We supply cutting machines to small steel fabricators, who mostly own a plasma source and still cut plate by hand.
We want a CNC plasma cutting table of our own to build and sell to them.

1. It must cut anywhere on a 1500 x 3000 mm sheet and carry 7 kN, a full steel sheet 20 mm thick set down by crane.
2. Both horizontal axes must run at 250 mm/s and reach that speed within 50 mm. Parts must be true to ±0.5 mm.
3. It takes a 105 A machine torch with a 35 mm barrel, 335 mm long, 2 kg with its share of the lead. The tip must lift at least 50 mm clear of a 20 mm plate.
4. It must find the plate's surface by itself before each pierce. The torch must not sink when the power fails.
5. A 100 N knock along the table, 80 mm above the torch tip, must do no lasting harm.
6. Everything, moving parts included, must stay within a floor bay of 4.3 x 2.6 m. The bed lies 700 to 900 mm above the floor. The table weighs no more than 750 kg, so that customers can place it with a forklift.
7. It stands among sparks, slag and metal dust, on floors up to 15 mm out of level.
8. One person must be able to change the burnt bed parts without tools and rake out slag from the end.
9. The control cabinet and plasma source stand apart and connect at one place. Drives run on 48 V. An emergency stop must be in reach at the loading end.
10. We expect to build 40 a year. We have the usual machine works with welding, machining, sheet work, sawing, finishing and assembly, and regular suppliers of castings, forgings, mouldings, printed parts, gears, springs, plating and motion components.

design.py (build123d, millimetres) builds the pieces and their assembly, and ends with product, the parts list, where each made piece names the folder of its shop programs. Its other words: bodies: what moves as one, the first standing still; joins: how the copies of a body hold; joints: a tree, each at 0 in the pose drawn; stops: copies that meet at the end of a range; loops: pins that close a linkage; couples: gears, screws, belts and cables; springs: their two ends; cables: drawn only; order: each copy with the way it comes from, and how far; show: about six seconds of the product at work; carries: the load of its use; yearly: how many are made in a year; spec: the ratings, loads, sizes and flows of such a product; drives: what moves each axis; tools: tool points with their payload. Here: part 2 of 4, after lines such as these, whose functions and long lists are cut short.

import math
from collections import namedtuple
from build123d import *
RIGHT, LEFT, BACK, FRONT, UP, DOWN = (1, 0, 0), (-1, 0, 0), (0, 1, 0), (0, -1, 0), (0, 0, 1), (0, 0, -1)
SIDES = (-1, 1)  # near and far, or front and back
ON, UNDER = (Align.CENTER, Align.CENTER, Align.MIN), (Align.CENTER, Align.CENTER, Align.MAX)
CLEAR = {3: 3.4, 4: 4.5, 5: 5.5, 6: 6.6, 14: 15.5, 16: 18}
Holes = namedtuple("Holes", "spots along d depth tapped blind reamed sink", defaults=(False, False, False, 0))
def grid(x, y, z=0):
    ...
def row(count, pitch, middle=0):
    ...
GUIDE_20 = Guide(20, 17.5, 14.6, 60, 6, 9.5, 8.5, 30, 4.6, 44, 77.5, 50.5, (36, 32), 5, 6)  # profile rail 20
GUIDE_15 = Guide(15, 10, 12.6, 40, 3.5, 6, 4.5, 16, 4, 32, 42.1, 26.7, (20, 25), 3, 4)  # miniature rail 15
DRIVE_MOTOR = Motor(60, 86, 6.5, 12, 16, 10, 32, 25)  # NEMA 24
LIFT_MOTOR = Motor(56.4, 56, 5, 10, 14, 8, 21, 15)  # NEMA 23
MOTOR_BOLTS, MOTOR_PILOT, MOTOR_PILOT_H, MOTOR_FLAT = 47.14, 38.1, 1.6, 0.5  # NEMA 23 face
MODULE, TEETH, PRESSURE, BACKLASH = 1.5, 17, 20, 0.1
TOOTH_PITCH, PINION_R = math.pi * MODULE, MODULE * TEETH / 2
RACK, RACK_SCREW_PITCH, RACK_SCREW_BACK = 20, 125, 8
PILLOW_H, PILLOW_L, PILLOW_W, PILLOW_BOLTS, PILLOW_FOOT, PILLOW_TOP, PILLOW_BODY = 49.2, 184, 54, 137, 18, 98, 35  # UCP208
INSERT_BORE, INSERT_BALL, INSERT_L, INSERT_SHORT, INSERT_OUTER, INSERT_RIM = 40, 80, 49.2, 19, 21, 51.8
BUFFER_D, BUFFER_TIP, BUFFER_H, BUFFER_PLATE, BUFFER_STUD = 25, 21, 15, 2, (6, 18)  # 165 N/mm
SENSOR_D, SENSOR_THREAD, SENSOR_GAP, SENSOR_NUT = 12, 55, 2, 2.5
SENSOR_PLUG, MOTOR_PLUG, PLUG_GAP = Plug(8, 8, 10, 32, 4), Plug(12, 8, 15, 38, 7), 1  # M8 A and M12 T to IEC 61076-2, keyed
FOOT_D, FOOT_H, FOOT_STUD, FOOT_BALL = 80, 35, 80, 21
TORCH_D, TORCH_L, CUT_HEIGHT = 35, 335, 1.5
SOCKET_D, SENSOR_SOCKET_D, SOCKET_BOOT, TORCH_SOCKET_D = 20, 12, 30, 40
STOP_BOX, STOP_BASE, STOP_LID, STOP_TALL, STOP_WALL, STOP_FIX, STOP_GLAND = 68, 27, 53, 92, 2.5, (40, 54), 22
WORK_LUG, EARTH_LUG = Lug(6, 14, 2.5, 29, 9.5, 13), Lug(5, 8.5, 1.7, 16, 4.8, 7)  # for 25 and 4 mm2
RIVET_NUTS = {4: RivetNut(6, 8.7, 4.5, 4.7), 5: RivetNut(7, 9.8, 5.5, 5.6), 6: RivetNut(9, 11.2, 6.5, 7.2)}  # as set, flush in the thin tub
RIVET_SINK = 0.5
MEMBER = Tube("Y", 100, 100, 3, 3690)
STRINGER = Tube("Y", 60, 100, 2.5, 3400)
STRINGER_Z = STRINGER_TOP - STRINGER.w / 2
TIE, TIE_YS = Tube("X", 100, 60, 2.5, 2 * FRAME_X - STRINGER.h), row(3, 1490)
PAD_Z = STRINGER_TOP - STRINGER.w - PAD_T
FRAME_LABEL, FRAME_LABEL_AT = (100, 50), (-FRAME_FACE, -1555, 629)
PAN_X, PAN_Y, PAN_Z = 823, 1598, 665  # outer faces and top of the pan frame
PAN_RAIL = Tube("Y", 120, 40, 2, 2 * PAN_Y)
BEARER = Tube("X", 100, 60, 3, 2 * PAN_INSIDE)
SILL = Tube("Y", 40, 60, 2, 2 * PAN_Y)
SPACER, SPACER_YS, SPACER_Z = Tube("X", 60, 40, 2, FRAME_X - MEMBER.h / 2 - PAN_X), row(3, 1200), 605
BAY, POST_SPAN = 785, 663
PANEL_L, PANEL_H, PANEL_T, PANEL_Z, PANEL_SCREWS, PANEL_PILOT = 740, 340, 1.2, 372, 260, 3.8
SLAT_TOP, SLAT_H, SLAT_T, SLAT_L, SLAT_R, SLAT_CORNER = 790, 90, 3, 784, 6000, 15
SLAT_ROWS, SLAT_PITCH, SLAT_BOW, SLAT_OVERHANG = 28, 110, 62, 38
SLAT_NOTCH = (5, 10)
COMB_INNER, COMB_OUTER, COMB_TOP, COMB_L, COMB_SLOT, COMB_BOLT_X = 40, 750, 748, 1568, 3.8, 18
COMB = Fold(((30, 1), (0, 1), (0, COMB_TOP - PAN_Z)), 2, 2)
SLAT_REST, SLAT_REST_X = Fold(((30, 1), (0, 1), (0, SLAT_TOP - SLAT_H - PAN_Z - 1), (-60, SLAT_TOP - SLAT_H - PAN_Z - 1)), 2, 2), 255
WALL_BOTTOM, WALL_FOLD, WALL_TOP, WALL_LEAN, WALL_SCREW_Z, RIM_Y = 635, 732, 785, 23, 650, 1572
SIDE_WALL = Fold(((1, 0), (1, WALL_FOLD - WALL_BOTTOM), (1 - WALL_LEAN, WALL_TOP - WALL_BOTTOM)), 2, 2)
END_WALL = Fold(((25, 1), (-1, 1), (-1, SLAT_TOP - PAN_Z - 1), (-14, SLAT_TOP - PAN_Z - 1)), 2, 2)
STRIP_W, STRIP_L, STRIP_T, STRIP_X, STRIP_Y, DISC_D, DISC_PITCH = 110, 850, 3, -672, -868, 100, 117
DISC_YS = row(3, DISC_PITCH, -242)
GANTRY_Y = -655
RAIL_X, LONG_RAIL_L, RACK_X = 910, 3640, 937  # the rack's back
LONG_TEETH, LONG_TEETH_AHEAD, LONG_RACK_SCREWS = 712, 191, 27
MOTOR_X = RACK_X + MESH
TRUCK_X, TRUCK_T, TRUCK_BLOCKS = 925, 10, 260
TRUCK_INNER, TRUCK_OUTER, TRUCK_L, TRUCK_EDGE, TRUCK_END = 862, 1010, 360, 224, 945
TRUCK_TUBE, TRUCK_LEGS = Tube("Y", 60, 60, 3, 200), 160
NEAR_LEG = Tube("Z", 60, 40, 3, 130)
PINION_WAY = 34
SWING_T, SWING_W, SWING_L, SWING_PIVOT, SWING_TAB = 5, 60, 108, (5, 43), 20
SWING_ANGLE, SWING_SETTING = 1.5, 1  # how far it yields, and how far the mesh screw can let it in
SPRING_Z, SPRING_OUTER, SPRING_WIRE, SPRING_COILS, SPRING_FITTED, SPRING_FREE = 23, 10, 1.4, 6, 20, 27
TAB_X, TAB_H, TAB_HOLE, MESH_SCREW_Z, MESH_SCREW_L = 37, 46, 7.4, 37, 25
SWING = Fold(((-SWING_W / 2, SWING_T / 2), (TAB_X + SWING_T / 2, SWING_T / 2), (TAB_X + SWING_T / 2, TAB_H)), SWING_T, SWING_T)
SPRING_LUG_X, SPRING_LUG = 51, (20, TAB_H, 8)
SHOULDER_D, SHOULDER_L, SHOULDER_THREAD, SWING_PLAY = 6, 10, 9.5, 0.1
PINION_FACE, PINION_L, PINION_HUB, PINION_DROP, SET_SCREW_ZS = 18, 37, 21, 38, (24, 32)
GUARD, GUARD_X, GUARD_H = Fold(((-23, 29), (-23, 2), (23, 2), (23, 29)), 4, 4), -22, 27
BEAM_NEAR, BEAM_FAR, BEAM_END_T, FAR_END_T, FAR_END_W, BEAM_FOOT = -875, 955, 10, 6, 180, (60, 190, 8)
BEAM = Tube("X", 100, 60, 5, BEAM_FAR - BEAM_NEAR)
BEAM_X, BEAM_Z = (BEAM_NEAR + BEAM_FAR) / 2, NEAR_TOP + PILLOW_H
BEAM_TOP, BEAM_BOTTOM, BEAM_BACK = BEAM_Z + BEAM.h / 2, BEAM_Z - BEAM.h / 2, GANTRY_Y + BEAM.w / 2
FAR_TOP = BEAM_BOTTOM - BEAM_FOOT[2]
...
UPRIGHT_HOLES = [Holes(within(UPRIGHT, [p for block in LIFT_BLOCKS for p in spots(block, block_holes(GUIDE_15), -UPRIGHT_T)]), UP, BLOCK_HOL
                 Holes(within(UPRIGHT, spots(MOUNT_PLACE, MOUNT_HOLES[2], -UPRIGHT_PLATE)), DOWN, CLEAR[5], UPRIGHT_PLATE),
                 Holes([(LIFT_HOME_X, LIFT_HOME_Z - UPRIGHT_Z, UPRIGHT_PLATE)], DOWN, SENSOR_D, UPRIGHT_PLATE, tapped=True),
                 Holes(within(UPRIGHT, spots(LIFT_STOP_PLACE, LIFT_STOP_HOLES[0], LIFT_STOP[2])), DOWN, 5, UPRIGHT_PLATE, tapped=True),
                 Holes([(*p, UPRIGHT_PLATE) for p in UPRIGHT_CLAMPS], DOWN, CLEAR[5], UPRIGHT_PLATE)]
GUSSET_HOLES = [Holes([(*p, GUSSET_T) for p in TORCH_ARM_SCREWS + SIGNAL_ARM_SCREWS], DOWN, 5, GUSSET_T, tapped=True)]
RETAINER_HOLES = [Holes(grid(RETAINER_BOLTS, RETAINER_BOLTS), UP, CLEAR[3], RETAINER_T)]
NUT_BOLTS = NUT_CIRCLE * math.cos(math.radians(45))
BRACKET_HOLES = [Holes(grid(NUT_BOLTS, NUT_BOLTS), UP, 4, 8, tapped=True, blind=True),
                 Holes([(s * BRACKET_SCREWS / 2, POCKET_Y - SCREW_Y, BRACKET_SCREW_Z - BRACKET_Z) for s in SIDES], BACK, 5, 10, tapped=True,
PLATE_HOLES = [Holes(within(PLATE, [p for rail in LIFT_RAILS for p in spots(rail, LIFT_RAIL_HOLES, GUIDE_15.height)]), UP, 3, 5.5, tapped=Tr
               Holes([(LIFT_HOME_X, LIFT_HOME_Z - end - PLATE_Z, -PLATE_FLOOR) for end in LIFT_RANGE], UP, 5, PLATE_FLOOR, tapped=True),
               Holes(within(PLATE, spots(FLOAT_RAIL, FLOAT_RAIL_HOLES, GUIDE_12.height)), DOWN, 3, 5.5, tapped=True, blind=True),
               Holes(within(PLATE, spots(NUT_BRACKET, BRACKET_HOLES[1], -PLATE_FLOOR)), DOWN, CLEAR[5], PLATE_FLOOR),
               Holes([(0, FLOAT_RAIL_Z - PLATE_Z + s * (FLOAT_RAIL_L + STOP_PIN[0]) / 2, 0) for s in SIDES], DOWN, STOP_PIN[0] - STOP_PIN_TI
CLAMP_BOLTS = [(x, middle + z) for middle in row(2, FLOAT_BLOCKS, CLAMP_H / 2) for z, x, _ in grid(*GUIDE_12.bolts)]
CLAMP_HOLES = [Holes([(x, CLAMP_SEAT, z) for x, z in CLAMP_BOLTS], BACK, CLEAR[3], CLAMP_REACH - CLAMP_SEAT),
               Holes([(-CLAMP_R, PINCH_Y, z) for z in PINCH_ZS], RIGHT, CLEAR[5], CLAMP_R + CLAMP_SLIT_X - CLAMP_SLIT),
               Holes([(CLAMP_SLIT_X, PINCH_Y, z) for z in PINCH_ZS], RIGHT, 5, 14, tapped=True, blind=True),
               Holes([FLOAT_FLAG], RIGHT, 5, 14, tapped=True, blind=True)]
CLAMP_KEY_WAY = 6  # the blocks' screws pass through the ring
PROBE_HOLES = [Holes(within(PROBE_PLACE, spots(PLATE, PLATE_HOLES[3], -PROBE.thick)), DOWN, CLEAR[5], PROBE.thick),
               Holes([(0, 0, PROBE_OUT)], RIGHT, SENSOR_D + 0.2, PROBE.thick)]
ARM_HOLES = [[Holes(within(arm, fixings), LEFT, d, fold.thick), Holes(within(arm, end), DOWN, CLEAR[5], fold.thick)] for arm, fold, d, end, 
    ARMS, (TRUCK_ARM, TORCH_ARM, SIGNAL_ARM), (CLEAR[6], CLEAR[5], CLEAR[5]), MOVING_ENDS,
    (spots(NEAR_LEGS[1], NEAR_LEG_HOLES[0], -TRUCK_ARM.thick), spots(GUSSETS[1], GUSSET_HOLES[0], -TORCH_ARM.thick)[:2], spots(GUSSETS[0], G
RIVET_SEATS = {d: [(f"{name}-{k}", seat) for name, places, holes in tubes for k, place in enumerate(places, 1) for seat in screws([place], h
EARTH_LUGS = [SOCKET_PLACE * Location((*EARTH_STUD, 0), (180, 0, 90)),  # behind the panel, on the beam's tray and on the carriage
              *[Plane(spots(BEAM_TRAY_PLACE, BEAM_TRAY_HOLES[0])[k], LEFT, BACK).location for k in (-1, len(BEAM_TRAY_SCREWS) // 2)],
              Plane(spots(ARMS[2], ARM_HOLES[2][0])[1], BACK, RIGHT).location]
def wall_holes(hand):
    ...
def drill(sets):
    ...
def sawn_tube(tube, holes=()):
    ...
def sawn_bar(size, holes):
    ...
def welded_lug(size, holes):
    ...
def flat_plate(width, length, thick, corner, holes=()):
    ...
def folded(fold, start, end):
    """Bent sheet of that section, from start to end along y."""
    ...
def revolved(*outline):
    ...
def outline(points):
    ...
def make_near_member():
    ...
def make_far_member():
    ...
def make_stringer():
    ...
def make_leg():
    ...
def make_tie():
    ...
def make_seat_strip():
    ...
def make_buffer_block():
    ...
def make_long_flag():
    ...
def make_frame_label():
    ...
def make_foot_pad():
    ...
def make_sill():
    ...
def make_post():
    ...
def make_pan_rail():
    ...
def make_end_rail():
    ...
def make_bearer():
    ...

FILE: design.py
def make_middle_bearer():
    return sawn_tube(BEARER, MIDDLE_BEARER_HOLES)


def make_spacer():
    return sawn_tube(SPACER, SPACER_HOLES)


def make_socket_panel():
    with BuildPart() as panel:
        with BuildSketch() as face:
            Rectangle(*SOCKET_PANEL)
            fillet(face.vertices().group_by(Axis.X)[0], 10)
            Circle(TORCH_SOCKET_D / 2 + 0.2, mode=Mode.SUBTRACT)
            with Locations(*MOTOR_SOCKETS, *STOP_SOCKETS):
                Circle(SOCKET_D / 2 + 0.2, mode=Mode.SUBTRACT)
            with Locations(*SENSOR_SOCKETS):
                Circle(SENSOR_SOCKET_D / 2 + 0.2, mode=Mode.SUBTRACT)
        extrude(amount=SOCKET_PANEL_T)
        drill(SOCKET_PANEL_HOLES)
    return panel.part


# ---- The pan
def make_lower_panel():
    return flat_plate(PANEL_L, PANEL_H, PANEL_T, 5, PANEL_HOLES)


def side_wall(hand):
    (x0, z0), (x1, z1) = SIDE_WALL.points[1:]
    slope = Vector(x0 - x1, 0, z0 - z1)
    with BuildPart() as wall:
        add(folded(SIDE_WALL, *sorted((hand * 0.5, hand * PAN_Y))))
        with BuildSketch(Plane((x1, 0, z1), slope, slope.cross(Vector(BACK)))):  # the rim runs back to the end wall
            make_face(outline([(0, hand * RIM_Y), (0, hand * PAN_Y), (slope.length - 3, hand * PAN_Y)]))
        extrude(amount=SIDE_WALL.thick, both=True, mode=Mode.SUBTRACT)
        drill(wall_holes(hand))
    return wall.part


def make_right_hand_side_wall():
    return side_wall(1)


def make_left_hand_side_wall():
    return side_wall(-1)


def make_end_wall():
    half, low, high = PAN_X - 2, WALL_FOLD - PAN_Z - 2, WALL_TOP - PAN_Z - 1
    with BuildPart() as wall:
        add(folded(END_WALL, -half, half))
        with BuildSketch(Plane.YZ):  # the corners follow the side walls
            make_face(outline([(half, low), (half, high + 10), (half - WALL_LEAN - 14, high + 10), (half - WALL_LEAN - 14, high + 2), (half - WALL_LEAN - 6, high + 1), (half - WALL_LEAN + 1, high - 4)]))
            mirror(about=Plane.YZ)
        extrude(amount=30, both=True, mode=Mode.SUBTRACT)
        drill(END_WALL_HOLES)
    return wall.part


def slotted_comb(shift):
    with BuildPart() as comb:
        add(folded(COMB, BAY - COMB_L / 2, BAY + COMB_L / 2))
        with Locations(*[(0, y + shift, SLAT_TOP - SLAT_H + SLAT_NOTCH[1] - PAN_Z) for y in SLAT_YS if y > 0]):
            Box(2 * COMB.thick, COMB_SLOT, SLAT_H, align=ON, mode=Mode.SUBTRACT)
        drill(COMB_HOLES)
    return comb.part


def make_leading_comb():
    return slotted_comb(-SLAT_BOW / 2)


def make_trailing_comb():
    return slotted_comb(SLAT_BOW / 2)


def make_slat_rest():
    with BuildPart() as rest:
        add(folded(SLAT_REST, -COMB_L / 2, COMB_L / 2))
        drill(SLAT_REST_HOLES)
    return rest.part


def bowed_slat(hand):
    """Both hands are one blank, rolled one way or the other; the top edge lies toward y times hand."""
    width, depth = SLAT_NOTCH
    with BuildPart() as slat:
        with BuildSketch(Plane.XZ):
            with BuildLine():
                CenterArc((0, SLAT_R), SLAT_R, -90, math.degrees(SLAT_L / SLAT_R))
            trace(line_width=SLAT_T)
        extrude(amount=SLAT_H / 2, both=True)
        with BuildSketch():  # the outer corner is cut
            with Locations((0, hand * SLAT_H / 2)):
                RegularPolygon(SLAT_CORNER, 4)
        extrude(amount=SLAT_T, both=True, mode=Mode.SUBTRACT)
        with Locations(*[Location((0, -hand * SLAT_H / 2, SLAT_R), (0, -math.degrees(along / SLAT_R), 0)) * Pos(0, 0, -SLAT_R) for along in SLAT_NOTCHES]):
            Box(width, 2 * depth, 2 * SLAT_T, mode=Mode.SUBTRACT)
    return slat.part


def make_slat():
    return bowed_slat(-1)


def make_far_slat():
    return bowed_slat(1)


def make_chain_tray():
    with BuildPart() as tray:
        add(folded(TRAY, -TRAY_L / 2, TRAY_L / 2))
        drill(TRAY_HOLES)
    return tray.part


def make_work_strip():
    return flat_plate(STRIP_W, STRIP_L, STRIP_T, 1, [Holes([(0, y, STRIP_T) for y in DISC_YS], DOWN, DISC_D, STRIP_T)])


# ---- The gantry
def make_truck_plate():
    half = [(TRUCK_INNER - TRUCK_X, TRUCK_L / 2), (TRUCK_END - TRUCK_X, TRUCK_L / 2), (TRUCK_OUTER - TRUCK_X, TRUCK_EDGE / 2)]
    with BuildPart() as plate:
        with BuildSketch() as face:
            make_face(outline([(x, -y) for x, y in half] + half[::-1]))
            fillet(face.vertices(), 5)
            with Locations((MOTOR_X - TRUCK_X, 0)):
                Circle(PINION_WAY / 2, mode=Mode.SUBTRACT)
        extrude(amount=TRUCK_T)
        drill(TRUCK_HOLES)
    return plate.part


def make_near_truck_leg():
    return sawn_tube(NEAR_LEG, NEAR_LEG_HOLES)


def make_far_truck_leg():
    return sawn_tube(FAR_LEG, FAR_LEG_HOLES)


def make_truck_tube():
    return sawn_tube(TRUCK_TUBE, TRUCK_TUBE_HOLES)


def make_spring_lug():
    return welded_lug(SPRING_LUG, SPRING_LUG_HOLES)


def make_swing_plate():
    x, y = SWING_PIVOT
    out, back = (2 * y * math.radians(angle) for angle in (SWING_ANGLE, SWING_SETTING))
    with BuildPart() as plate:
        with BuildSketch() as face:
            Rectangle(SWING_W, SWING_L)
            chamfer(face.vertices().sort_by_distance((SWING_W, SWING_L))[1:], 6)
        extrude(amount=SWING_T)
        add(folded(SWING, SWING_L / 2 - SWING_TAB, SWING_L / 2))
        with BuildSketch():
            Circle(MOTOR_PILOT / 2 + 0.15)  # NEMA 23 pilot
            with Locations((x + (out - back) / 2, y)):
                SlotCenterToCenter(out + back, SHOULDER_D + 0.4)
        extrude(amount=SWING_T, mode=Mode.SUBTRACT)
        drill(SWING_HOLES)
    return plate.part


def make_pinion_guard():
    return folded(GUARD, -GUARD_H, 0)


def make_mesh_spring():
    return revolved((SPRING_OUTER / 2 - SPRING_WIRE, 0), (SPRING_OUTER / 2, 0), (SPRING_OUTER / 2, SPRING_FITTED), (SPRING_OUTER / 2 - SPRING_WIRE, SPRING_FITTED))


def make_pinion():
    base, tip, root = PINION_R * math.cos(math.radians(PRESSURE)), PINION_R + MODULE, PINION_R - 1.25 * MODULE

    def flank(r, side):
        roll = math.acos(min(base / r, 1))
        half = (TOOTH_PITCH / 2 - BACKLASH) / (2 * PINION_R) + math.tan(math.radians(PRESSURE)) - math.radians(PRESSURE) - math.tan(roll) + roll
        return r * math.cos(half), side * r * math.sin(half)

    with BuildSketch() as tooth:
        with BuildLine():
            for s in SIDES:
                Line(flank(root - 0.5, s), flank(base, s))
                Spline(*[flank(base + (tip - base) * k / 5, s) for k in range(6)])
            ThreePointArc(flank(tip, -1), (tip, 0), flank(tip, 1))
            Line(flank(root - 0.5, -1), flank(root - 0.5, 1))
        make_face()
    with BuildPart() as pinion:
        with BuildSketch():
            Circle(root)
            with PolarLocations(0, TEETH):
                add(tooth.sketch)
        extrude(amount=PINION_FACE)
        Cylinder(PINION_HUB / 2, PINION_L, align=ON)
        chamfer(pinion.edges().group_by(Axis.Z)[-1], 0.5)
        with Locations((0, 0, PINION_L)):
            CounterSinkHole(DRIVE_MOTOR.shaft / 2 + 0.01, DRIVE_MOTOR.shaft / 2 + 0.5, PINION_L, 90)
        drill(PINION_HOLES)
    return pinion.part


def make_beam():
    return sawn_tube(BEAM, BEAM_HOLES)


def make_buffer_lug():
    return welded_lug(BUFFER_LUG, BUFFER_LUG_HOLES)


def make_stub_plate():
    return flat_plate(BEAM.w, BEAM.h, BEAM_END_T, 2 * BEAM.wall, [Holes([(0, 0, BEAM_END_T)], DOWN, STUB_SPIGOT + 0.4, BEAM_END_T)])


JOURNAL_R, THREAD_R = INSERT_BORE / 2 - 0.02, STUB_THREAD[0] / 2  # UCP208 seat, f7; greased, with the insert's grub screws backed off
STUB_OUTLINE = [(STUB_SPIGOT / 2 - 1, 1 - BEAM_END_T), (STUB_SPIGOT / 2, 2 - BEAM_END_T), (STUB_SPIGOT / 2, 0), (STUB_COLLAR / 2, 0),
                (STUB_COLLAR / 2, STUB_SHOULDER - 0.5), (STUB_COLLAR / 2 - 0.5, STUB_SHOULDER), (JOURNAL_R, STUB_SHOULDER),
                (JOURNAL_R, STUB_JOURNAL - 0.3), (JOURNAL_R - 0.3, STUB_JOURNAL), (THREAD_R - 1.2, STUB_JOURNAL), (THREAD_R - 1.2, STUB_JOURNAL + STUB_RELIEF),
                (THREAD_R, STUB_JOURNAL + STUB_RELIEF), (THREAD_R, STUB_L - 1.2), (THREAD_R - 1.2, STUB_L)]


def make_stub():
    r, start = STUB_BORE / 2, STUB_OUTLINE[0][1]  # the cable way is chamfered at both mouths
    return revolved(*STUB_OUTLINE, (r + STUB_MOUTH, STUB_L), (r, STUB_L - STUB_MOUTH), (r, start + STUB_MOUTH), (r + STUB_MOUTH, start))


def make_beam_foot():
    return flat_plate(*BEAM_FOOT, 5, [Holes([(0, s * PILLOW_BOLTS / 2, BEAM_FOOT[2]) for s in SIDES], DOWN, CLEAR[14], BEAM_FOOT[2])])


def make_beam_end_plate():
    return flat_plate(FAR_END_W, BEAM.h + BEAM_FOOT[2], FAR_END_T, 5)


def make_beam_tray():
    end, shelf = BEAM_TRAY_X - SHELF_END, BEAM_TRAY.points[-1][0] + BEAM_TRAY.thick / 2 - SHELF_W
    with BuildPart() as tray:
        add(folded(BEAM_TRAY, end, BEAM_TRAY_L / 2))
        with BuildSketch() as way:  # the shelf passes behind the far truck
            make_face(outline([(0, -BEAM_TRAY_L / 2), (shelf, -BEAM_TRAY_L / 2), (shelf, end + 20), (shelf + 20, end), (0, end)]))
            fillet(way.vertices().sort_by_distance((shelf, -BEAM_TRAY_L / 2))[0], 10)
        extrude(amount=BEAM.h, dir=UP, mode=Mode.SUBTRACT)
        with Locations(*within(BEAM_TRAY_PLACE, [BEAM_ENTRY])):  # room for the beam's grommet
            Box(2 * BEAM_TRAY.thick, GROMMET_HOLE + 10, GROMMET_HOLE + 10, mode=Mode.SUBTRACT)
        with Locations(*within(BEAM_TRAY_PLACE, [(x, BEAM_BACK, BUFFER_LUG_Z - 5) for x in BUFFER_LUG_XS])):  # and for the buffer lugs with their welds
            Box(2 * BEAM_TRAY.thick, BUFFER_LUG[2] + 14, BEAM.h, align=ON, mode=Mode.SUBTRACT)
        drill(BEAM_TRAY_HOLES)
    return tray.part


def make_truck_arm():
    half, reach = NEAR_LEG.w / 2, -TRUCK_X - LONG_CHAIN_AT[0] + LONG_CHAIN.width / 2
    with BuildPart() as arm:
        add(folded(TRUCK_ARM, -half, half))
        with BuildSketch(Plane.XY.offset(-TRUCK_ARM.thick)):  # the shelf reaches out under the chain
            make_face(outline([(24, half), (TRUCK_ARM.points[2][0], half), (TRUCK_ARM.points[2][0], reach), (54, reach)]))
        extrude(amount=TRUCK_ARM.thick, dir=UP)
        drill(ARM_HOLES[0])
    return arm.part


def make_beam_label():
    return flat_plate(*BEAM_LABEL, LABEL_T, 2)


# ---- The carriage
def make_carriage_base():
    home_x, home_y, _ = BASE_HOLES[2].spots[0]
    with BuildPart() as base:
        with BuildSketch() as face:
            Rectangle(BASE_W, BASE_BACK - UPRIGHT_Y, align=(Align.CENTER, Align.MIN))
            fillet(face.vertices().group_by(Axis.Y)[-1], 10)
            with Locations((home_x + 10, home_y)):  # ear for the home sensor
                SlotCenterToCenter(20, 26)
            with Locations((SCREW_X - CARRIAGE_X, 0)):  # way for the ball nut
                RectangleRounded(NUT_FLANGE[0] + 8, 2 * (SCREW_Y - UPRIGHT_Y + 21), 5, mode=Mode.SUBTRACT)
            with Locations((CROSS_MOTOR[0] - CARRIAGE_X, CROSS_MOTOR[1] - UPRIGHT_Y)):
                Circle(PINION_WAY / 2, mode=Mode.SUBTRACT)
        extrude(amount=TRUCK_T)
        drill(BASE_HOLES)
    return base.part


BLOCK_DATUM = LIFT_RAIL_X + GUIDE_15.block_w / 2

BLOCK_SEATS = ((-BLOCK_DATUM, BLOCK_SEAT_W - BLOCK_DATUM), (BLOCK_DATUM - BLOCK_SEAT_W, UPRIGHT_W / 2 + 1))  # the far one runs out at the edge


def upright_blank():
    slot = BRACKET_Z + NUT_BODY + LIFT_RANGE[1] + 0.3 - UPRIGHT_Z
    with BuildPart() as plate:
        with BuildSketch():
            RectangleRounded(UPRIGHT_W, UPRIGHT_H, 3, align=(Align.CENTER, Align.MIN))
            with Locations((SCREW_X - CARRIAGE_X, 0)):  # the nut bracket runs in this slot and stops at its top
                RectangleRounded(BRACKET_W + 5, 2 * slot, 2, mode=Mode.SUBTRACT)
        extrude(amount=UPRIGHT_PLATE)
    return plate.part


def make_carriage_upright():
    with BuildPart() as plate:
        add(upright_blank())
        for start, end in BLOCK_SEATS:  # milled after welding
            with Locations((start, 0, UPRIGHT_T)):
                Box(end - start, UPRIGHT_H, DATUM, align=Align.MIN, mode=Mode.SUBTRACT)
        with Locations(*UPRIGHT_HOLES[0].spots):
            Cylinder(BLOCK_COUNTERBORE[0] / 2, BLOCK_COUNTERBORE[1], align=ON, mode=Mode.SUBTRACT)
        drill(UPRIGHT_HOLES)
    return plate.part


def make_lift_stop():
    return sawn_bar(LIFT_STOP, LIFT_STOP_HOLES)


def make_gusset():
    """Welded along its outer face, clear of the block screws."""
    with BuildPart() as gusset:
        with BuildSketch():
            make_face(outline(GUSSET))
        extrude(amount=GUSSET_T)
        with BuildSketch() as windows:
            for window in GUSSET_WINDOWS:
                make_face(outline(window))
            fillet(windows.vertices(), 4)
        extrude(amount=GUSSET_T, mode=Mode.SUBTRACT)
        drill(GUSSET_HOLES)
    return gusset.part


def make_torch_chain_arm():
    with BuildPart() as arm:
        add(folded(TORCH_ARM, 5, CHAIN_Y - UPRIGHT_Y + TORCH_CHAIN.width / 2))
        drill(ARM_HOLES[1])
    return arm.part


def make_signal_chain_arm():
    with BuildPart() as arm:
        add(folded(SIGNAL_ARM, SIGNAL_ARM_SCREWS[0][0] - 9, CHAIN_Y - UPRIGHT_Y + SIGNAL_CHAIN.width / 2))
        drill(ARM_HOLES[2])
    return arm.part


def make_lift_mount():
    with BuildPart() as mount:
        Box(MOUNT, MOUNT, MOUNT_H, align=ON)
        with Locations((0, 0, MOUNT_H)):
            CounterBoreHole(MOUNT_ROOM / 2, MOTOR_PILOT / 2 + 0.05, MOTOR_PILOT_H + 0.4, MOUNT_H - MOUNT_FLOOR)  # NEMA 23 pilot, room for the coupling
        with Locations(facing((0, 0, 0), UP)):
            CounterBoreHole(MOUNT_NECK / 2, BEARING_D / 2, 2 * BEARING_W, MOUNT_H)  # seat of two bearings 6000, H7
        add(revolved((0, 0), (BEARING_D / 2 + 0.5, 0), (BEARING_D / 2, 0.5), (0, 0.5)), mode=Mode.SUBTRACT)
        drill(MOUNT_HOLES)
    return mount.part


def make_bearing_retainer():
    return flat_plate(RETAINER, RETAINER, RETAINER_T, 4, [*RETAINER_HOLES, Holes([(0, 0, 0)], UP, RETAINER_BORE, RETAINER_T)])


BRACKET_SPAN = (POCKET_Y - SCREW_Y, BRACKET_W / 2)


def make_nut_bracket():
    with BuildPart() as bracket:
        with Locations((0, sum(BRACKET_SPAN) / 2)):
            Box(BRACKET_W, BRACKET_SPAN[1] - BRACKET_SPAN[0], NUT_BODY, align=ON)
        with Locations(facing((0, 0, 0), UP)):
            CounterSinkHole(NUT_D / 2 + NUT_PLAY, NUT_D / 2 + NUT_PLAY + 0.5, NUT_BODY, 90)  # ball nut 12 x 4
        drill(BRACKET_HOLES)
    return bracket.part


# ---- The lifter
def make_torch_plate():
    with BuildPart() as plate:
        Box(PLATE_W, PLATE_H, PLATE_T, align=(Align.CENTER, Align.MIN, Align.MAX))
        with BuildSketch(Plane.XY.offset(-PLATE_T)):  # the lips shield the guides; the top one meets the lift stop
            RectangleRounded(PLATE_W - 2 * PLATE_LIP, 2 * (PLATE_H - PLATE_LIP), PLATE_CORNER)
        extrude(amount=PLATE_POCKET - DATUM, mode=Mode.SUBTRACT)
        with BuildSketch(Plane.XY.offset(-PLATE_T)):  # each rail lies against an edge of the floor
            RectangleRounded(RAIL_SEAT_W, 2 * (PLATE_H - PLATE_LIP), PLATE_CORNER)
        extrude(amount=PLATE_POCKET, mode=Mode.SUBTRACT)
        drill(PLATE_HOLES)
    return plate.part


def make_torch_label():
    return flat_plate(*TORCH_LABEL, LABEL_T, 2)


def make_probe_bracket():
    with BuildPart() as bracket:
        add(folded(PROBE, *[z - PROBE_Z for z in PROBE_SPAN]))
        drill(PROBE_HOLES)
    return bracket.part


def clamp_section():
    with BuildSketch() as section:
        with BuildLine():
            Polyline(*CLAMP)
            ThreePointArc(CLAMP[-1], (0, -CLAMP_R), CLAMP[0])
        make_face()
        fillet(section.vertices().sort_by_distance(CLAMP[4])[0], 9)
    return section.sketch


def make_torch_clamp():
    with BuildPart() as clamp:
        extrude(clamp_section(), amount=CLAMP_H, dir=UP)
        Cylinder(TORCH_D / 2, CLAMP_H, align=ON, mode=Mode.SUBTRACT)
        with Locations((CLAMP_SLIT_X, 0)):
            Box(CLAMP_SLIT, CLAMP_REACH, CLAMP_H, align=(Align.MAX, Align.MIN, Align.MIN), mode=Mode.SUBTRACT)
        with Locations(*[facing((x, CLAMP_SEAT, z), BACK) for x, z in CLAMP_BOLTS]):
            Cylinder(CLAMP_KEY_WAY / 2, CLAMP_SEAT + CLAMP_R, align=ON, mode=Mode.SUBTRACT)
        with Locations(facing(FLOAT_FLAG, RIGHT)):
            Cylinder(FLOAT_FLAG_SEAT / 2, CLAMP_R, align=ON, mode=Mode.SUBTRACT)
        drill(CLAMP_HOLES)
    return clamp.part


# ---- Bought units
def rail_section(guide, play):
    w, n, h = guide.width / 2 + play, guide.waist / 2 + play, guide.height
    half = [(w, -play), (w, h * 0.45), (n, h * 0.58), (n, h * 0.68), (w, h * 0.8), (w, h * 0.95 + play), (w - h * 0.05, h + play)]
    with BuildSketch(Plane.YZ) as section:
        make_face(outline(half + [(-y, z) for y, z in half[::-1]]))
    return section.sketch


def make_rail(guide, length):
    with BuildPart() as rail:
        extrude(rail_section(guide, 0), amount=length / 2, both=True)
        with Locations(*rail_holes(guide, length).spots):
            CounterBoreHole(guide.hole / 2, guide.head / 2, guide.sink, guide.height)
    return rail.part


def make_block(guide):
    with BuildPart() as block:
        with Locations((0, 0, guide.gap)):
            Box(guide.steel_l, guide.block_w, guide.top - guide.gap, align=ON)
            chamfer(block.edges().filter_by(Axis.X).group_by(Axis.Z)[-1], guide.top * 0.02)
            Box(guide.block_l, guide.block_w * 0.97, (guide.top - guide.gap) * 0.95, align=ON)  # end caps with their wipers
        extrude(rail_section(guide, 0.15), amount=guide.block_l, both=True, mode=Mode.SUBTRACT)
        with Locations(*block_holes(guide).spots):
            Hole(guide.thread / 2, guide.deep)
    return block.part


def make_rack(teeth, holes):
    lean, line = math.tan(math.radians(PRESSURE)), RACK - MODULE
    tip, root = TOOTH_PITCH / 4 - MODULE * lean, TOOTH_PITCH / 4 + 1.25 * MODULE * lean
    floor, end = line - 1.25 * MODULE, teeth * TOOTH_PITCH / 2
    flanks = [(x + dx, y) for x in row(teeth, TOOTH_PITCH) for dx, y in ((-root, floor), (-tip, RACK), (tip, RACK), (root, floor))]
    bores = [Wire.make_circle(holes.d / 2, Plane((x, y, 0))) for x, y, _ in holes.spots]
    return extrude(Face(Wire.make_polygon([(-end, 0), (end, 0), (end, floor), *flanks[::-1], (-end, floor)]), bores), amount=RACK, dir=UP, clean=False)


def motor_section(motor, notched):
    with BuildSketch() as section:
        Rectangle(motor.side, motor.side)
        chamfer(section.vertices(), 4)
        if notched:  # room for the screw heads
            with PolarLocations(MOTOR_BOLTS * math.cos(math.radians(45)) + 10, 4, 45):
                SlotCenterToCenter(20, 9.6, mode=Mode.SUBTRACT)
    return section.sketch


def motor_holes(motor):
    return Holes(grid(MOTOR_BOLTS, MOTOR_BOLTS, -motor.flange), UP, 5.1, motor.flange)


def motor_socket(motor):
    return facing((0, -motor.side / 2, motor.rear / 2 - motor.length), BACK)


def make_motor_caps(motor):
    with BuildPart() as caps:
        extrude(motor_section(motor, False), amount=motor.flange, dir=DOWN)
        extrude(motor_section(motor, True), amount=motor.front, dir=DOWN)
        extrude(Pos(0, 0, -motor.length) * motor_section(motor, True), amount=motor.rear, dir=UP)
        Cylinder(MOTOR_PILOT / 2, MOTOR_PILOT_H, align=ON)
        with Locations(motor_socket(motor)):
            Cylinder(MOTOR_PLUG.thread / 2, MOTOR_PLUG.stub, align=ON)
        with Locations((0, 0, 0), (0, 0, -motor.length)):
            Hole(motor.shaft / 2 + 0.1, motor.flange - 1)
        drill([motor_holes(motor)])
    return caps.part


def make_motor_stator(motor):
    with BuildPart() as stator:
        extrude(Pos(0, 0, -motor.front) * motor_section(motor, True), amount=motor.length - motor.front - motor.rear, dir=DOWN)
    return stator.part


def make_motor_shaft(motor):
    with BuildPart() as shaft:
        with Locations((0, 0, motor.reach)):
            Cylinder(motor.shaft / 2, motor.reach + motor.flange - 1.2, align=UNDER)
        chamfer(shaft.edges().group_by(Axis.Z)[-1], 0.5)
        with Locations((motor.shaft / 2 - MOTOR_FLAT, 0, motor.reach)):
            Box(motor.shaft, motor.shaft, motor.flat, align=(Align.MIN, Align.CENTER, Align.MAX), mode=Mode.SUBTRACT)
    return shaft.part


def make_pillow_housing():
    hub = PILLOW_TOP - PILLOW_H
    with BuildPart() as housing:
        with BuildSketch():
            RectangleRounded(PILLOW_L, PILLOW_W, 8)
        extrude(amount=PILLOW_FOOT)
        fillet(housing.edges().group_by(Axis.Z)[-1], 2)
        with BuildSketch(Plane.XZ):
            with Locations((0, PILLOW_H)):
                Circle(hub)
            make_face(outline([(-1.1 * hub, PILLOW_FOOT / 2), (1.1 * hub, PILLOW_FOOT / 2), (hub, PILLOW_H), (-hub, PILLOW_H)]))
        extrude(amount=PILLOW_BODY / 2, both=True)
        with Locations(Pos(0, 0, PILLOW_H) * Rot(0, -40, 0)):  # grease nipple
            Cylinder(3.5, hub + 3, align=ON)
            Cylinder(2.2, hub + 7, align=ON)
        with Locations((0, 0, PILLOW_H)):
            Sphere(INSERT_BALL / 2 + 0.2, mode=Mode.SUBTRACT)
        with BuildSketch():
            with GridLocations(PILLOW_BOLTS, 1, 2, 1):
                SlotOverall(21, 17)
        extrude(amount=PILLOW_FOOT, mode=Mode.SUBTRACT)
    return housing.part


def make_pillow_outer_ring():
    with BuildPart() as ring:
        Sphere(INSERT_BALL / 2)
        Cylinder(INSERT_BALL, INSERT_OUTER, mode=Mode.INTERSECT)
        Cylinder(INSERT_RIM / 2 + 0.05, INSERT_OUTER, mode=Mode.SUBTRACT)
        with Locations((0, 0, -INSERT_OUTER / 2), (0, 0, INSERT_OUTER / 2)):  # the seals lie a little deep
            Cylinder(34, 2.4, mode=Mode.SUBTRACT)
    return ring.part


def make_pillow_inner_ring():
    with BuildPart() as ring:
        with Locations((0, 0, -INSERT_SHORT)):
            Cylinder(INSERT_RIM / 2, INSERT_L, align=ON)
        chamfer(ring.edges().filter_by(GeomType.CIRCLE), 0.6)
        Hole(INSERT_BORE / 2)
        for turn in (60, 180):  # grub screws
            with Locations(Rot(0, 0, turn) * facing((INSERT_RIM / 2, 0, INSERT_L - INSERT_SHORT - 8), LEFT)):
                Hole(4, 0.8)
    return ring.part


def make_ball_screw():
    (journal, journal_l), (end, end_l) = SCREW_JOURNAL, SCREW_END
    return revolved((0, -SCREW_L), (SCREW_D / 2 - 0.6, -SCREW_L), (SCREW_D / 2, 0.6 - SCREW_L), (SCREW_D / 2, 0), (journal / 2, 0), (journal / 2, journal_l),
                    (end / 2, journal_l), (end / 2, journal_l + end_l - 0.5), (end / 2 - 0.5, journal_l + end_l), (0, journal_l + end_l))


def make_ball_nut():
    across, flats, thick = NUT_FLANGE
    with BuildPart() as nut:
        Cylinder(across / 2, thick, align=UNDER)
        Box(across, flats, thick, align=UNDER, mode=Mode.INTERSECT)
        Cylinder(NUT_D / 2, NUT_BODY, align=ON)
        chamfer(nut.edges().group_by(Axis.Z)[-1], 0.8)
        Hole(SCREW_D / 2 + 0.2)
        with Locations(*grid(NUT_BOLTS, NUT_BOLTS)):
            Hole(CLEAR[4] / 2)
    return nut.part


def make_ring(bore, outside, width):
    with BuildPart() as ring:
        Cylinder(outside / 2, width, align=ON)
        Hole(bore / 2)
    return ring.part


def make_coupling():
    with BuildPart() as coupling:
        add(make_ring(SCREW_END[0], COUPLING_D, COUPLING_L))
        for z, s in zip(row(4, 2.5, COUPLING_L / 2), 2 * SIDES):  # the slits let it flex
            with Locations((s * 3, 0, z)):
                Box(COUPLING_D, COUPLING_D, 0.6, mode=Mode.SUBTRACT)
        with Locations(*[facing((COUPLING_SCREW_X, 3, z), FRONT) for z in (COUPLING_SCREW_IN, COUPLING_L - COUPLING_SCREW_IN)]):  # clamp screws, sunk
            Cylinder(2.5, COUPLING_D, align=ON, mode=Mode.SUBTRACT)
    return coupling.part


def make_torch_body():
    r = TORCH_D / 2
    return revolved((0, 52), (5, 52), (5, 60), (r - 3, 60), (r - 3, 75), (r, 75), (r, 298), (r + 2, 298), (r + 2, 314), (r - 3, TORCH_L), (0, TORCH_L))


def make_torch_electrode():
    return revolved((0, 9), (2.5, 9), (4.5, 16), (4.5, 52), (0, 52))


def make_torch_swirl_ring():
    return revolved((4.5, 32), (9, 32), (9, 60), (5, 60), (5, 52), (4.5, 52))


def make_torch_nozzle():
    return revolved((0.6, 3), (2.5, 3), (8, 16), (8, 28), (10.5, 28), (10.5, 32), (6, 32), (6, 17), (3, 7), (0.6, 6))


def make_torch_cap():
    r = TORCH_D / 2
    return revolved((8, 20), (12, 20), (12, 28), (r - 2, 28), (r, 36), (r, 75), (r - 3, 75), (r - 3, 36), (10.5, 32), (10.5, 28), (8, 28))


def make_torch_shield():
    return revolved((1.6, 0), (5, 0), (14, 16), (14, 28), (12, 28), (12, 17), (4, 2), (1.6, 2))


def chain_part(chain, side_view, eyes, pins):
    """Two cheeks, with an eye in their outer half or a pin on their inner half at each of those pivots."""
    ear = chain.height / 2 - CROSSBAR
    with BuildPart() as cheeks:
        with BuildSketch(Plane.XZ):
            make_face(outline(side_view))
        extrude(amount=chain.width / 2, both=True)
        for x in eyes:
            with Locations(facing((x, 0, 0), BACK)):
                Cylinder(ear, chain.width)
                Cylinder(ear + 2 * CHAIN_PLAY, chain.width - CHEEK + 2 * CHAIN_PLAY, mode=Mode.SUBTRACT)
                Cylinder(chain.pin / 2 + CHAIN_PLAY, chain.width, mode=Mode.SUBTRACT)
        for x in pins:
            with Locations(*[facing((x, s * chain.width / 2, 0), BACK) for s in SIDES]):
                Cylinder(ear + 2 * CHAIN_PLAY, CHEEK + 2 * CHAIN_PLAY, mode=Mode.SUBTRACT)
            with Locations(facing((x, 0, 0), BACK)):
                Cylinder(ear, chain.width - CHEEK - 2 * CHAIN_PLAY)
                Cylinder(chain.pin / 2, chain.width - 1)
        Box(4 * chain.pitch, chain.width - 2 * CHEEK, chain.height, mode=Mode.SUBTRACT)
    return cheeks.part


def make_chain_link(chain):
    half, start, end = chain.height / 2, CHAIN_PLAY / 2, chain.pitch - CHAIN_PLAY / 2
    gape = half * math.tan(math.radians(CHAIN_STOP / 2))  # the shoulders meet below when it is straight, and above when it is bent
    with BuildPart() as link:
        add(chain_part(chain, [(start, -half), (end, -half), (end, 0), (end - gape, half), (start + gape, half), (start, 0)], [0], [chain.pitch]))
        with Locations(*[(chain.pitch / 2, 0, s * (half - CROSSBAR / 2)) for s in SIDES]):
            Box(chain.bar, chain.width - CHEEK, CROSSBAR)
        for middle, bay in zip(bay_middles(chain), chain.bays[:-1]):
            with Locations((chain.pitch / 2, middle + (bay + DIVIDER) / 2, 0)):
                Box(chain.bar / 2, DIVIDER, chain.height - CROSSBAR)
    return link.part


def make_chain_end(chain, moving):
    """One bracket of a chain has the shoulders of a link; the other lets its link pivot."""
    half, start = chain.height / 2, -CHAIN_PLAY / 2
    gape = half * math.tan(math.radians(CHAIN_STOP / 2))
    if moving == (chain.sense > 0):
        nose = [(-half - 1, -half), (-half - 1, -half / 2), (start, 0), (-half - 1, half / 2), (-half - 1, half)]
    else:
        nose = [(start - gape * moving, -half), (start, 0), (start - gape * (not moving), half)]
    with BuildPart() as end:
        add(chain_part(chain, [*nose, (-TONGUE_HOLE, half), (-TONGUE, 0), (-TONGUE, -half)], [0] * moving, [0] * (not moving)))
        with Locations((-TONGUE, 0, -half)):
            Box(TONGUE - half - 1, chain.width - CHEEK, CROSSBAR, align=(Align.MIN, Align.CENTER, Align.MIN))
        with Locations(*[(-TONGUE, y, -half) for y in row(TIE_TEETH, chain.width / (TIE_TEETH + 1))]):
            Box(*TIE_TOOTH, CROSSBAR, align=(Align.MAX, Align.CENTER, Align.MIN))
        drill([tongue_holes(chain)])
    return end.part


def make_sensor():
    r, stub, end = SENSOR_D / 2, SENSOR_PLUG.thread / 2, SENSOR_THREAD + SENSOR_PLUG.stub
    return revolved((0, 0), (r - 0.5, 0), (r, 0.5), (r, SENSOR_THREAD), (stub, SENSOR_THREAD), (stub, end), (0, end))


def make_plug(plug):
    bore, ring, floor = plug.thread / 2, plug.ring / 2, plug.stub - PLUG_GAP
    return revolved((bore + 0.3, 0), (ring, 0), (ring, 11), (ring - 1, 11), (ring - 1, 12), (ring - 0.3, 12), (ring - 0.3, plug.length - 10),
                    (plug.cable / 2 + 1, plug.length), (0, plug.length), (0, floor), (bore, floor), (bore, 0.3))


def make_buffer():
    with BuildPart() as buffer:
        Cone(BUFFER_TIP / 2, BUFFER_D / 2, BUFFER_H, align=UNDER)
        fillet(buffer.edges().group_by(Axis.Z)[0], 1.5)
        Cylinder(BUFFER_D / 2 - 1, BUFFER_PLATE, align=UNDER, mode=Mode.SUBTRACT)
    return buffer.part


def make_buffer_stud():
    with BuildPart() as stud:
        Cylinder(BUFFER_STUD[0] / 2, BUFFER_STUD[1], align=ON)
        chamfer(stud.edges().group_by(Axis.Z)[-1], 0.6)
        Cylinder(BUFFER_D / 2 - 1, BUFFER_PLATE, align=UNDER)
    return stud.part


def make_grommet(wall):
    bore, waist = GROMMET_BORE / 2, GROMMET_HOLE / 2
    return revolved((bore, 2), (waist + 2.5, 2), (waist + 2.5, 0), (waist, 0), (waist, -wall), (waist + 1.2, -wall), (waist, -wall - 2), (bore, -wall - 2))


def make_tube_plug(tube):
    w, h = tube.w - 2 * tube.wall, tube.h - 2 * tube.wall
    with BuildPart() as plug:
        with BuildSketch():
            RectangleRounded(tube.w, tube.h, 2 * tube.wall)
        extrude(amount=4)
        with BuildSketch():
            RectangleRounded(w - 2.4, h - 2.4, tube.wall)
        extrude(amount=-17)
        with BuildSketch(*[Plane.XY.offset(z) for z in row(3, 4.5, -9)]):  # the ribs are larger than the tube's bore when free, and lie bent in it
            RectangleRounded(w, h, tube.wall)
        extrude(amount=1)
        with BuildSketch():
            RectangleRounded(w - 5.6, h - 5.6, 1)
        extrude(amount=-17, mode=Mode.SUBTRACT)
    return plug.part


def plugs(places, tube):
    return [Pos(place.position) * Plane((0, s * tube.length / 2, 0), UP, (0, s, 0)).location for place in places for s in SIDES]


FOOT_BALL_Z = 3 + FOOT_BALL / 2 - FOOT_H


def make_foot_stud():
    with BuildPart() as stud:
        Cylinder(8, FOOT_STUD, align=ON)
        chamfer(stud.edges().sort_by(Axis.Z)[-1], 1.2)
        with BuildSketch():
            RegularPolygon(12, 6, major_radius=False)
        extrude(amount=-9)
        with Locations((0, 0, FOOT_BALL_Z)):
            Sphere(FOOT_BALL / 2)
            Cylinder(6, -FOOT_BALL_Z, align=ON)
    return stud.part


def make_foot_base():
    with BuildPart() as base:
        add(revolved((0, -FOOT_H), (FOOT_D / 2, -FOOT_H), (FOOT_D / 2, 5 - FOOT_H), (18, FOOT_BALL_Z + 1), (15, FOOT_BALL_Z + 5), (0, FOOT_BALL_Z + 5)))
        with Locations((0, 0, FOOT_BALL_Z)):
            Sphere(FOOT_BALL / 2 + 0.1, mode=Mode.SUBTRACT)
    return base.part


def make_socket(d, pins):
    with BuildPart() as socket:
        add(revolved((0, 1), (0.41 * d, 1), (0.41 * d, 13), (d / 2, 13), (d / 2, 0), (d / 2 + 2, 0), (d / 2 + 2, -2.5), (d / 2, -2.5), (d / 2, -16), (d / 2 - 3, -SOCKET_BOOT), (0, -SOCKET_BOOT)))
        with PolarLocations(0.27 * d, pins, 90 + 180 / pins):
            Cylinder(0.05 * d, 11, align=ON)
        with Locations((0, 0.41 * d, 1)):  # slot for the plug's key
            Box(2.2, 1.2, 12, align=ON, mode=Mode.SUBTRACT)
    return socket.part


def make_stop_base():
    with BuildPart() as base:
        add(flat_plate(STOP_BOX, STOP_BOX, STOP_BASE, 5))
        with BuildSketch(Plane.XY.offset(STOP_WALL)):
            RectangleRounded(STOP_BOX - 2 * STOP_WALL, STOP_BOX - 2 * STOP_WALL, 3)
        extrude(amount=STOP_BASE, mode=Mode.SUBTRACT)
        with Locations(facing((0, -STOP_BOX / 2, STOP_BASE / 2), BACK)):  # cable gland
            Cylinder(11, STOP_GLAND, align=ON)
            Hole(3.1, STOP_GLAND)
        drill([STOP_HOLES])
    return base.part


def make_stop_lid():
    with BuildPart() as lid:
        with BuildSketch(Plane.XY.offset(STOP_BASE)):
            RectangleRounded(STOP_BOX, STOP_BOX, 5)
        extrude(amount=STOP_LID - STOP_BASE)
        fillet(lid.edges().group_by(Axis.Z)[-1], 2)
        with Locations((0, 0, STOP_LID)):
            Cylinder(15, 11, align=ON)
        with Locations((0, 0, STOP_LID + 11)):
            Hole(9.1, 11)
    return lid.part


def make_stop_head():
    with BuildPart() as head:
        with Locations((0, 0, STOP_TALL)):
            Cylinder(20, 19, align=UNDER)
            fillet(head.edges().group_by(Axis.Z)[-1], 9)
            Cylinder(9, STOP_TALL - STOP_LID - 5, align=UNDER)
    return head.part


def make_lug(lug):
    with BuildPart() as piece:
        with BuildSketch():
            Circle(lug.palm / 2)
            Rectangle(lug.reach - lug.barrel + 2, 0.7 * lug.tube, align=(Align.MIN, Align.CENTER))
            Circle(lug.stud / 2 + 0.2, mode=Mode.SUBTRACT)
        extrude(amount=lug.thick)
        with Locations(facing((lug.reach - lug.barrel, 0, lug.tube / 2 + 0.1), LEFT)):
            Cylinder(lug.tube / 2, lug.barrel, align=ON)
    return piece.part


# ---- Fasteners, to their standards
CAP_HEAD, BUTTON_HEAD = {3: (5.5, 2.5), 4: (7, 3), 5: (8.5, 4), 6: (10, 5)}, {3: (5.7, 1.65), 4: (7.6, 2.2), 5: (9.5, 2.75), 6: (10.5, 3.3)}
HEXAGON = {5: (8, 3.5, 4.7), 6: (10, 4, 5.2), 14: (21, 8.8, 12.8), 16: (24, 10, 14.8)}  # across flats, bolt head, nut
WASHER, LOCK_WASHER = {5: (5.3, 10, 1), 6: (6.4, 12, 1.6), 14: (15, 28, 2.5)}, (4.1, 7, 1.2)


def socket_screw(d, length, head, key):
    with BuildPart() as screw:
        add(revolved((0, -length), (d / 2 - 0.5, -length), (d / 2, 0.5 - length), *head, (0, head[-1][1])))
        with BuildSketch(Plane.XY.offset(head[-1][1])):
            RegularPolygon(key / 2, 6, major_radius=False)
        extrude(amount=-0.4 * d, mode=Mode.SUBTRACT)
    return screw.part


def make_cap_screw(d, length):
    across, key = CAP_HEAD[d]
    return socket_screw(d, length, [(d / 2, 0), (across / 2, 0), (across / 2, 0.9 * d), (across / 2 - 0.1 * d, d)], key)


def make_button_screw(d, length):
    across, high = BUTTON_HEAD[d]
    return socket_screw(d, length, [(d / 2, 0), (across / 2, 0), (across / 2, 0.15 * high), (0.45 * across, 0.4 * high), (0.22 * across, high)], 0.6 * d)


def make_sunk_screw(d, length):
    return socket_screw(d, length, [(d / 2, -0.62 * d), (1.12 * d, 0)], 0.6 * d)


def make_set_screw(d, length):
    return socket_screw(d, length, [(d / 2, 0)], d / 2)


def make_tapping_screw():
    return revolved((0, -13), (0.5, -13), (2.4, -9.2), (2.4, 0), (4.55, 0), (4.55, 2.3), (3, 4), (0, 4))


def make_shoulder_screw():
    return socket_screw(5, SHOULDER_THREAD, [(2.5, 0), (SHOULDER_D / 2, 0), (SHOULDER_D / 2, SHOULDER_L), (5, SHOULDER_L), (5, SHOULDER_L + 4.5)], 3)


def make_wing_screw(d, length):
    with BuildPart() as screw:
        add(revolved((0, -length), (d / 2 - 0.5, -length), (d / 2, 0.5 - length), (d / 2, 0), (5.5, 0), (4.5, 6.5), (0, 6.5)))
        with Locations((-8.25, 0, 1.5), (8.25, 0, 1.5)):
            Box(9.5, 2.5, 11.5, align=ON)
        fillet(screw.edges().filter_by(Axis.Y).group_by(Axis.Z)[-1], 4)
    return screw.part


def make_nut(d, flats, high):
    with BuildPart() as nut:
        with BuildSketch():
            RegularPolygon(flats / 2, 6, major_radius=False)
        extrude(amount=high)
        corner = min(0.06 * flats, high / 4)
        add(revolved((d / 2, 0), (flats / 2 - 0.01, 0), (0.6 * flats, corner), (0.6 * flats, high - corner), (flats / 2 - 0.01, high), (d / 2, high)), mode=Mode.INTERSECT)
    return nut.part


def make_hexagon_nut(d):
    return make_nut(d, HEXAGON[d][0], HEXAGON[d][2])


def make_nylon_nut():
    high = HEXAGON[5][2]
    with BuildPart() as nut:
        add(make_hexagon_nut(5))
        add(revolved((2.5, high), (3.75, high), (3.2, high + 1.5), (2.5, high + 1.5)))
    return nut.part


def make_lock_nut():
    flats, high = LOCK_NUT
    with BuildPart() as nut:
        add(make_nut(SCREW_JOURNAL[0], flats, high))
        with Locations(facing((0, flats / 2, high / 2), FRONT)):  # its set screw, sunk
            Hole(1.5, 0.5)
    return nut.part


def make_rivet_nut(d):
    # The head lies flush, so a sheet is clamped flat on it and on the tube; the collar behind the wall is left off
    hole, length, threaded, neck = RIVET_NUTS[d]
    return revolved((neck / 2, 0), (hole / 2 + RIVET_SINK, 0), (hole / 2, -RIVET_SINK), (hole / 2, 0.4 - length), (hole / 2 - 0.4, -length),
                    (d / 2, -length), (d / 2, threaded - length), (neck / 2, threaded - length))


def make_bolt(d, length):
    with BuildPart() as bolt:
        add(make_nut(d, *HEXAGON[d][:2]))
        add(revolved((0, -length), (d / 2 - 0.6, -length), (d / 2, 0.6 - length), (d / 2, HEXAGON[d][1]), (0, HEXAGON[d][1])))
    return bolt.part


def make_dowel():
    r, length = STOP_PIN[0] / 2, STOP_PIN[1]
    return revolved((0, 0), (r - 0.6, 0), (r, 0.6), (r, length - 0.6), (r - 0.6, length), (0, length))


def copies(places, piece):
    return [place * piece for place in places]


def lifted(places, height):
    return [place * Pos(0, 0, height) for place in places]


BEAM_BOLTS = [place for tube, grip in zip(TRUCK_TUBES, (PILLOW_FOOT, BEAM_FOOT[2])) for place in screws([tube], TRUCK_TUBE_HOLES[0], grip)]
BLOCK_BOLTS = screws(LONG_BLOCKS + CROSS_BLOCKS, block_holes(GUIDE_20), TRUCK_T)
INSERT = facing((-TRUCK_X, GANTRY_Y, BEAM_Z), RIGHT)
RACK_SCREWS = screws(LONG_RACKS, LONG_RACK_HOLES) + screws([CROSS_RACK], CROSS_RACK_HOLES)[1:-1]
CROSS_FLAGS = [screws([CROSS_RACK], CROSS_RACK_HOLES)[k] for k in (0, -1)]
BUFFERS = [seat * Rot(180, 0, 0) for seat in screws(BUFFER_BLOCKS, BUFFER_BLOCK_HOLES[1]) + screws(BUFFER_LUGS, BUFFER_LUG_HOLES[0])]
MESH_NUTS = screws(DRIVES, SWING_HOLES[3])
END_SCREWS = screws(END_WALLS, END_WALL_HOLES[0])
END_SCREWS[0] *= Pos(0, 0, WORK_LUG.thick)
WALL_SCREWS = screws(PAN_RAILS, PAN_RAIL_HOLES[0], SIDE_WALL.thick) + END_SCREWS  # a spanner turns those of the side walls from above

BEAM_TRAY_FIXINGS, ARM_FIXINGS = ([screw * Pos(0, 0, EARTH_LUG.thick * any((screw.position - lug.position).length < 1 for lug in EARTH_LUGS)) for screw in fixings]
                                  for fixings in (screws([BEAM_TRAY_PLACE], BEAM_TRAY_HOLES[0]), screws(ARMS[1:2], ARM_HOLES[1][0]) + screws(ARMS[2:], ARM_HOLES[2][0])))
MOTOR_FIXINGS = screws(MOTORS, motor_holes(DRIVE_MOTOR))
MOTOR_PLUGS = [place * motor_socket(motor) * Pos(0, 0, PLUG_GAP) for place, motor in (*zip(MOTORS, 3 * [DRIVE_MOTOR]), (LIFT_MOTOR_PLACE, LIFT_MOTOR))]
SOCKETS, SMALL_SOCKETS = ([SOCKET_PLACE * Pos(*p) for p in points] for points in ((*MOTOR_SOCKETS, *STOP_SOCKETS), SENSOR_SOCKETS))
BEARINGS = [MOUNT_PLACE * Pos(0, 0, z) for z in (0, BEARING_W)]

if __name__ == "__main__":
    assembly = Compound(children=[
        MEMBERS[0] * make_near_member(),  # Near member-1
        MEMBERS[1] * make_far_member(),  # Far member-1
        *copies(STRINGERS, make_stringer()),  # Stringer
        *copies(LEGS, make_leg()),  # Leg
        *copies([Pos(0, y, STRINGER_Z) for y in TIE_YS], make_tie()),  # Tie
        *copies(SEATS, make_seat_strip()),  # Seat strip
        *copies(lifted(FEET, PAD_Z - FOOT_H), make_foot_pad()),  # Foot pad
        *copies(FEET, make_foot_stud()),  # Foot stud
        *copies(FEET, make_foot_base()),  # Foot base
        *copies(lifted(FEET, PAD_Z - FOOT_H - HEXAGON[16][2]), make_hexagon_nut(16)),  # Foot nut
        *copies(SILLS, make_sill()),  # Sill
        *copies(POSTS, make_post()),  # Post
        *copies(PAN_RAILS, make_pan_rail()),  # Pan rail
        *copies(END_RAILS, make_end_rail()),  # End rail
        *copies(BEARERS[::2], make_bearer()),  # Bearer
        BEARERS[1] * make_middle_bearer(),  # Middle bearer-1
        *copies([Pos(s * (PAN_X + SPACER.length / 2), y, SPACER_Z) for s in SIDES for y in SPACER_YS], make_spacer()),  # Spacer
        SOCKET_PLACE * make_socket_panel(),  # Socket panel-1
        Plane(FRAME_LABEL_AT, FRONT, LEFT).location * make_frame_label(),  # Frame label-1
        *copies([seat for _, seat in RIVET_SEATS[6]], make_rivet_nut(6)),  # Large rivet nut
        *copies([seat for _, seat in RIVET_SEATS[5]], make_rivet_nut(5)),  # Comb rivet nut
        *copies([seat for _, seat in RIVET_SEATS[4]], make_rivet_nut(4)),  # Stop rivet nut
        *copies(plugs(MEMBERS, MEMBER), make_tube_plug(MEMBER)),  # Member plug
        *copies(plugs(STRINGERS, STRINGER), make_tube_plug(STRINGER)),  # Stringer plug
        *copies(plugs(PAN_RAILS, PAN_RAIL), make_tube_plug(PAN_RAIL)),  # Pan rail plug
        *copies(plugs(SILLS, SILL), make_tube_plug(SILL)),  # Sill plug
        *copies(PANELS, make_lower_panel()),  # Lower panel
        *copies(screws(PANELS, PANEL_HOLES[0]), make_tapping_screw()),  # Panel screw
        *copies(WALLS, make_right_hand_side_wall()),  # Right hand side wall
        *copies(WALLS, make_left_hand_side_wall()),  # Left hand side wall
        *copies(END_WALLS, make_end_wall()),  # End wall
        *copies(WALL_SCREWS, make_ring(*WASHER[6])),  # Wall washer
        *copies(lifted(WALL_SCREWS, WASHER[6][2]), make_bolt(6, 16)),  # Wall screw
        *copies(LEADING_COMBS, make_leading_comb()),  # Leading comb
        *copies(TRAILING_COMBS, make_trailing_comb()),  # Trailing comb
        *copies(SLAT_RESTS, make_slat_rest()),  # Slat rest
        *copies([Pos(p) * Pos(0, 0, COMB.thick) for p in GRID_BOLTS], make_wing_screw(5, 12)),  # Comb screw
        *copies(NEAR_SLATS, make_slat()),  # Slat
        *copies(FAR_SLATS, make_far_slat()),  # Far slat
        Pos(STRIP_X, STRIP_Y, SLAT_TOP) * make_work_strip(),  # Work strip-1
        *copies(TRAYS, make_chain_tray()),  # Chain tray
        *copies(screws(TRAYS, TRAY_HOLES[0]), make_button_screw(6, 16)),  # Tray screw
        *copies(LONG_RAILS, make_rail(GUIDE_20, LONG_RAIL_L)),  # Long rail
        *copies(LONG_BLOCKS, make_block(GUIDE_20)),  # Long block
        *copies(screws(LONG_RAILS, LONG_RAIL_HOLES, -GUIDE_20.sink) + screws([CROSS_RAIL], CROSS_RAIL_HOLES, -GUIDE_20.sink), make_cap_screw(5, 16)),  # Rail screw
        *copies(LONG_RACKS, make_rack(LONG_TEETH, LONG_RACK_HOLES)),  # Long rack
        *copies(RACK_SCREWS, make_button_screw(5, 25)),  # Rack screw
        *copies(BUFFERS, make_buffer()),  # Buffer
        *copies(BUFFERS, make_buffer_stud()),  # Buffer stud
        *copies(BUFFER_BLOCKS, make_buffer_block()),  # Buffer block
        *copies(screws(BUFFER_BLOCKS, BUFFER_BLOCK_HOLES[0]), make_cap_screw(6, 55)),  # Buffer screw
        *copies(LONG_FLAGS, make_long_flag()),  # Long flag
        *copies(screws(LONG_FLAGS, FLAG_HOLES[0], -0.1), make_sunk_screw(5, 12)),  # Long flag screw
        *copies(TRUCKS, make_truck_plate()),  # Truck plate
        *copies(NEAR_LEGS, make_near_truck_leg()),  # Near truck leg
        *copies(FAR_LEGS, make_far_truck_leg()),  # Far truck leg
        *copies(TRUCK_TUBES, make_truck_tube()),  # Truck tube
        *copies(BLOCK_BOLTS, make_ring(*WASHER[5])),  # Block washer
        *copies(lifted(BLOCK_BOLTS, WASHER[5][2]), make_cap_screw(5, 16)),  # Block screw
        *copies(SPRING_LUGS, make_spring_lug()),  # Spring lug
        *copies(DRIVES, make_swing_plate()),  # Swing plate
        *copies(screws(DRIVES, PIVOT_HOLES), make_shoulder_screw()),  # Pivot screw
        *copies(screws(DRIVES, PIVOT_HOLES, SWING_T + SWING_PLAY), make_ring(SHOULDER_D + 0.1, 12, SHOULDER_L - SWING_T - SWING_PLAY)),  # Pivot shim
        *copies(GUARDS, make_pinion_guard()),  # Pinion guard
        *copies(SPRINGS, make_mesh_spring()),  # Mesh spring
        *copies(lifted(SPRINGS, SPRING_FITTED), make_ring(*WASHER[5])),  # Spring washer
        *copies(lifted(SPRINGS, SPRING_FITTED + WASHER[5][2]), make_bolt(5, 50)),  # Spring screw
        *copies(lifted(MESH_NUTS, TAB_X + MESH_SCREW_L - SPRING_LUG_X), make_cap_screw(5, MESH_SCREW_L)),  # Mesh screw
        *copies(MESH_NUTS, make_hexagon_nut(5)),  # Mesh nut
        *copies(screws(SPRING_LUGS, SPRING_LUG_HOLES[0]), make_hexagon_nut(5)),  # Spring nut
        *copies(MOTORS, make_motor_caps(DRIVE_MOTOR)),  # Drive motor caps
        *copies(MOTORS, make_motor_stator(DRIVE_MOTOR)),  # Drive motor stator
        *copies(ROTORS, make_motor_shaft(DRIVE_MOTOR)),  # Drive motor shaft
        *copies(MOTOR_FIXINGS, make_ring(*LOCK_WASHER)),  # Drive motor washer
        *copies(lifted(MOTOR_FIXINGS, LOCK_WASHER[2]), make_cap_screw(4, 12)),  # Drive motor screw
        *copies(PINIONS, make_pinion()),  # Pinion
        *copies(screws(PINIONS, PINION_HOLES[0]), make_set_screw(5, 6)),  # Set screw
        BEAM_PLACE * make_beam(),  # Beam-1
        *copies(BUFFER_LUGS, make_buffer_lug()),  # Buffer lug
        Plane((BEAM_NEAR, GANTRY_Y, BEAM_Z), BACK, LEFT).location * make_stub_plate(),  # Stub plate-1
        STUB * make_stub(),  # Stub-1
        Pos(TRUCK_X, GANTRY_Y, FAR_TOP) * make_beam_foot(),  # Beam foot-1
        Plane((BEAM_FAR, GANTRY_Y, (BEAM_TOP + FAR_TOP) / 2), BACK, RIGHT).location * make_beam_end_plate(),  # Beam end plate-1
        upright(BEAM_LABEL_X, GANTRY_Y - BEAM.w / 2, BEAM_Z) * make_beam_label(),  # Beam label-1
        PILLOW * make_pillow_housing(),  # Pillow housing-1
        INSERT * make_pillow_outer_ring(),  # Pillow outer ring-1
        INSERT * make_pillow_inner_ring(),  # Pillow inner ring-1
        STUB * Pos(0, 0, STUB_JOURNAL) * make_nut(STUB_THREAD[0], 50, STUB_NUT),  # Stub nut-1
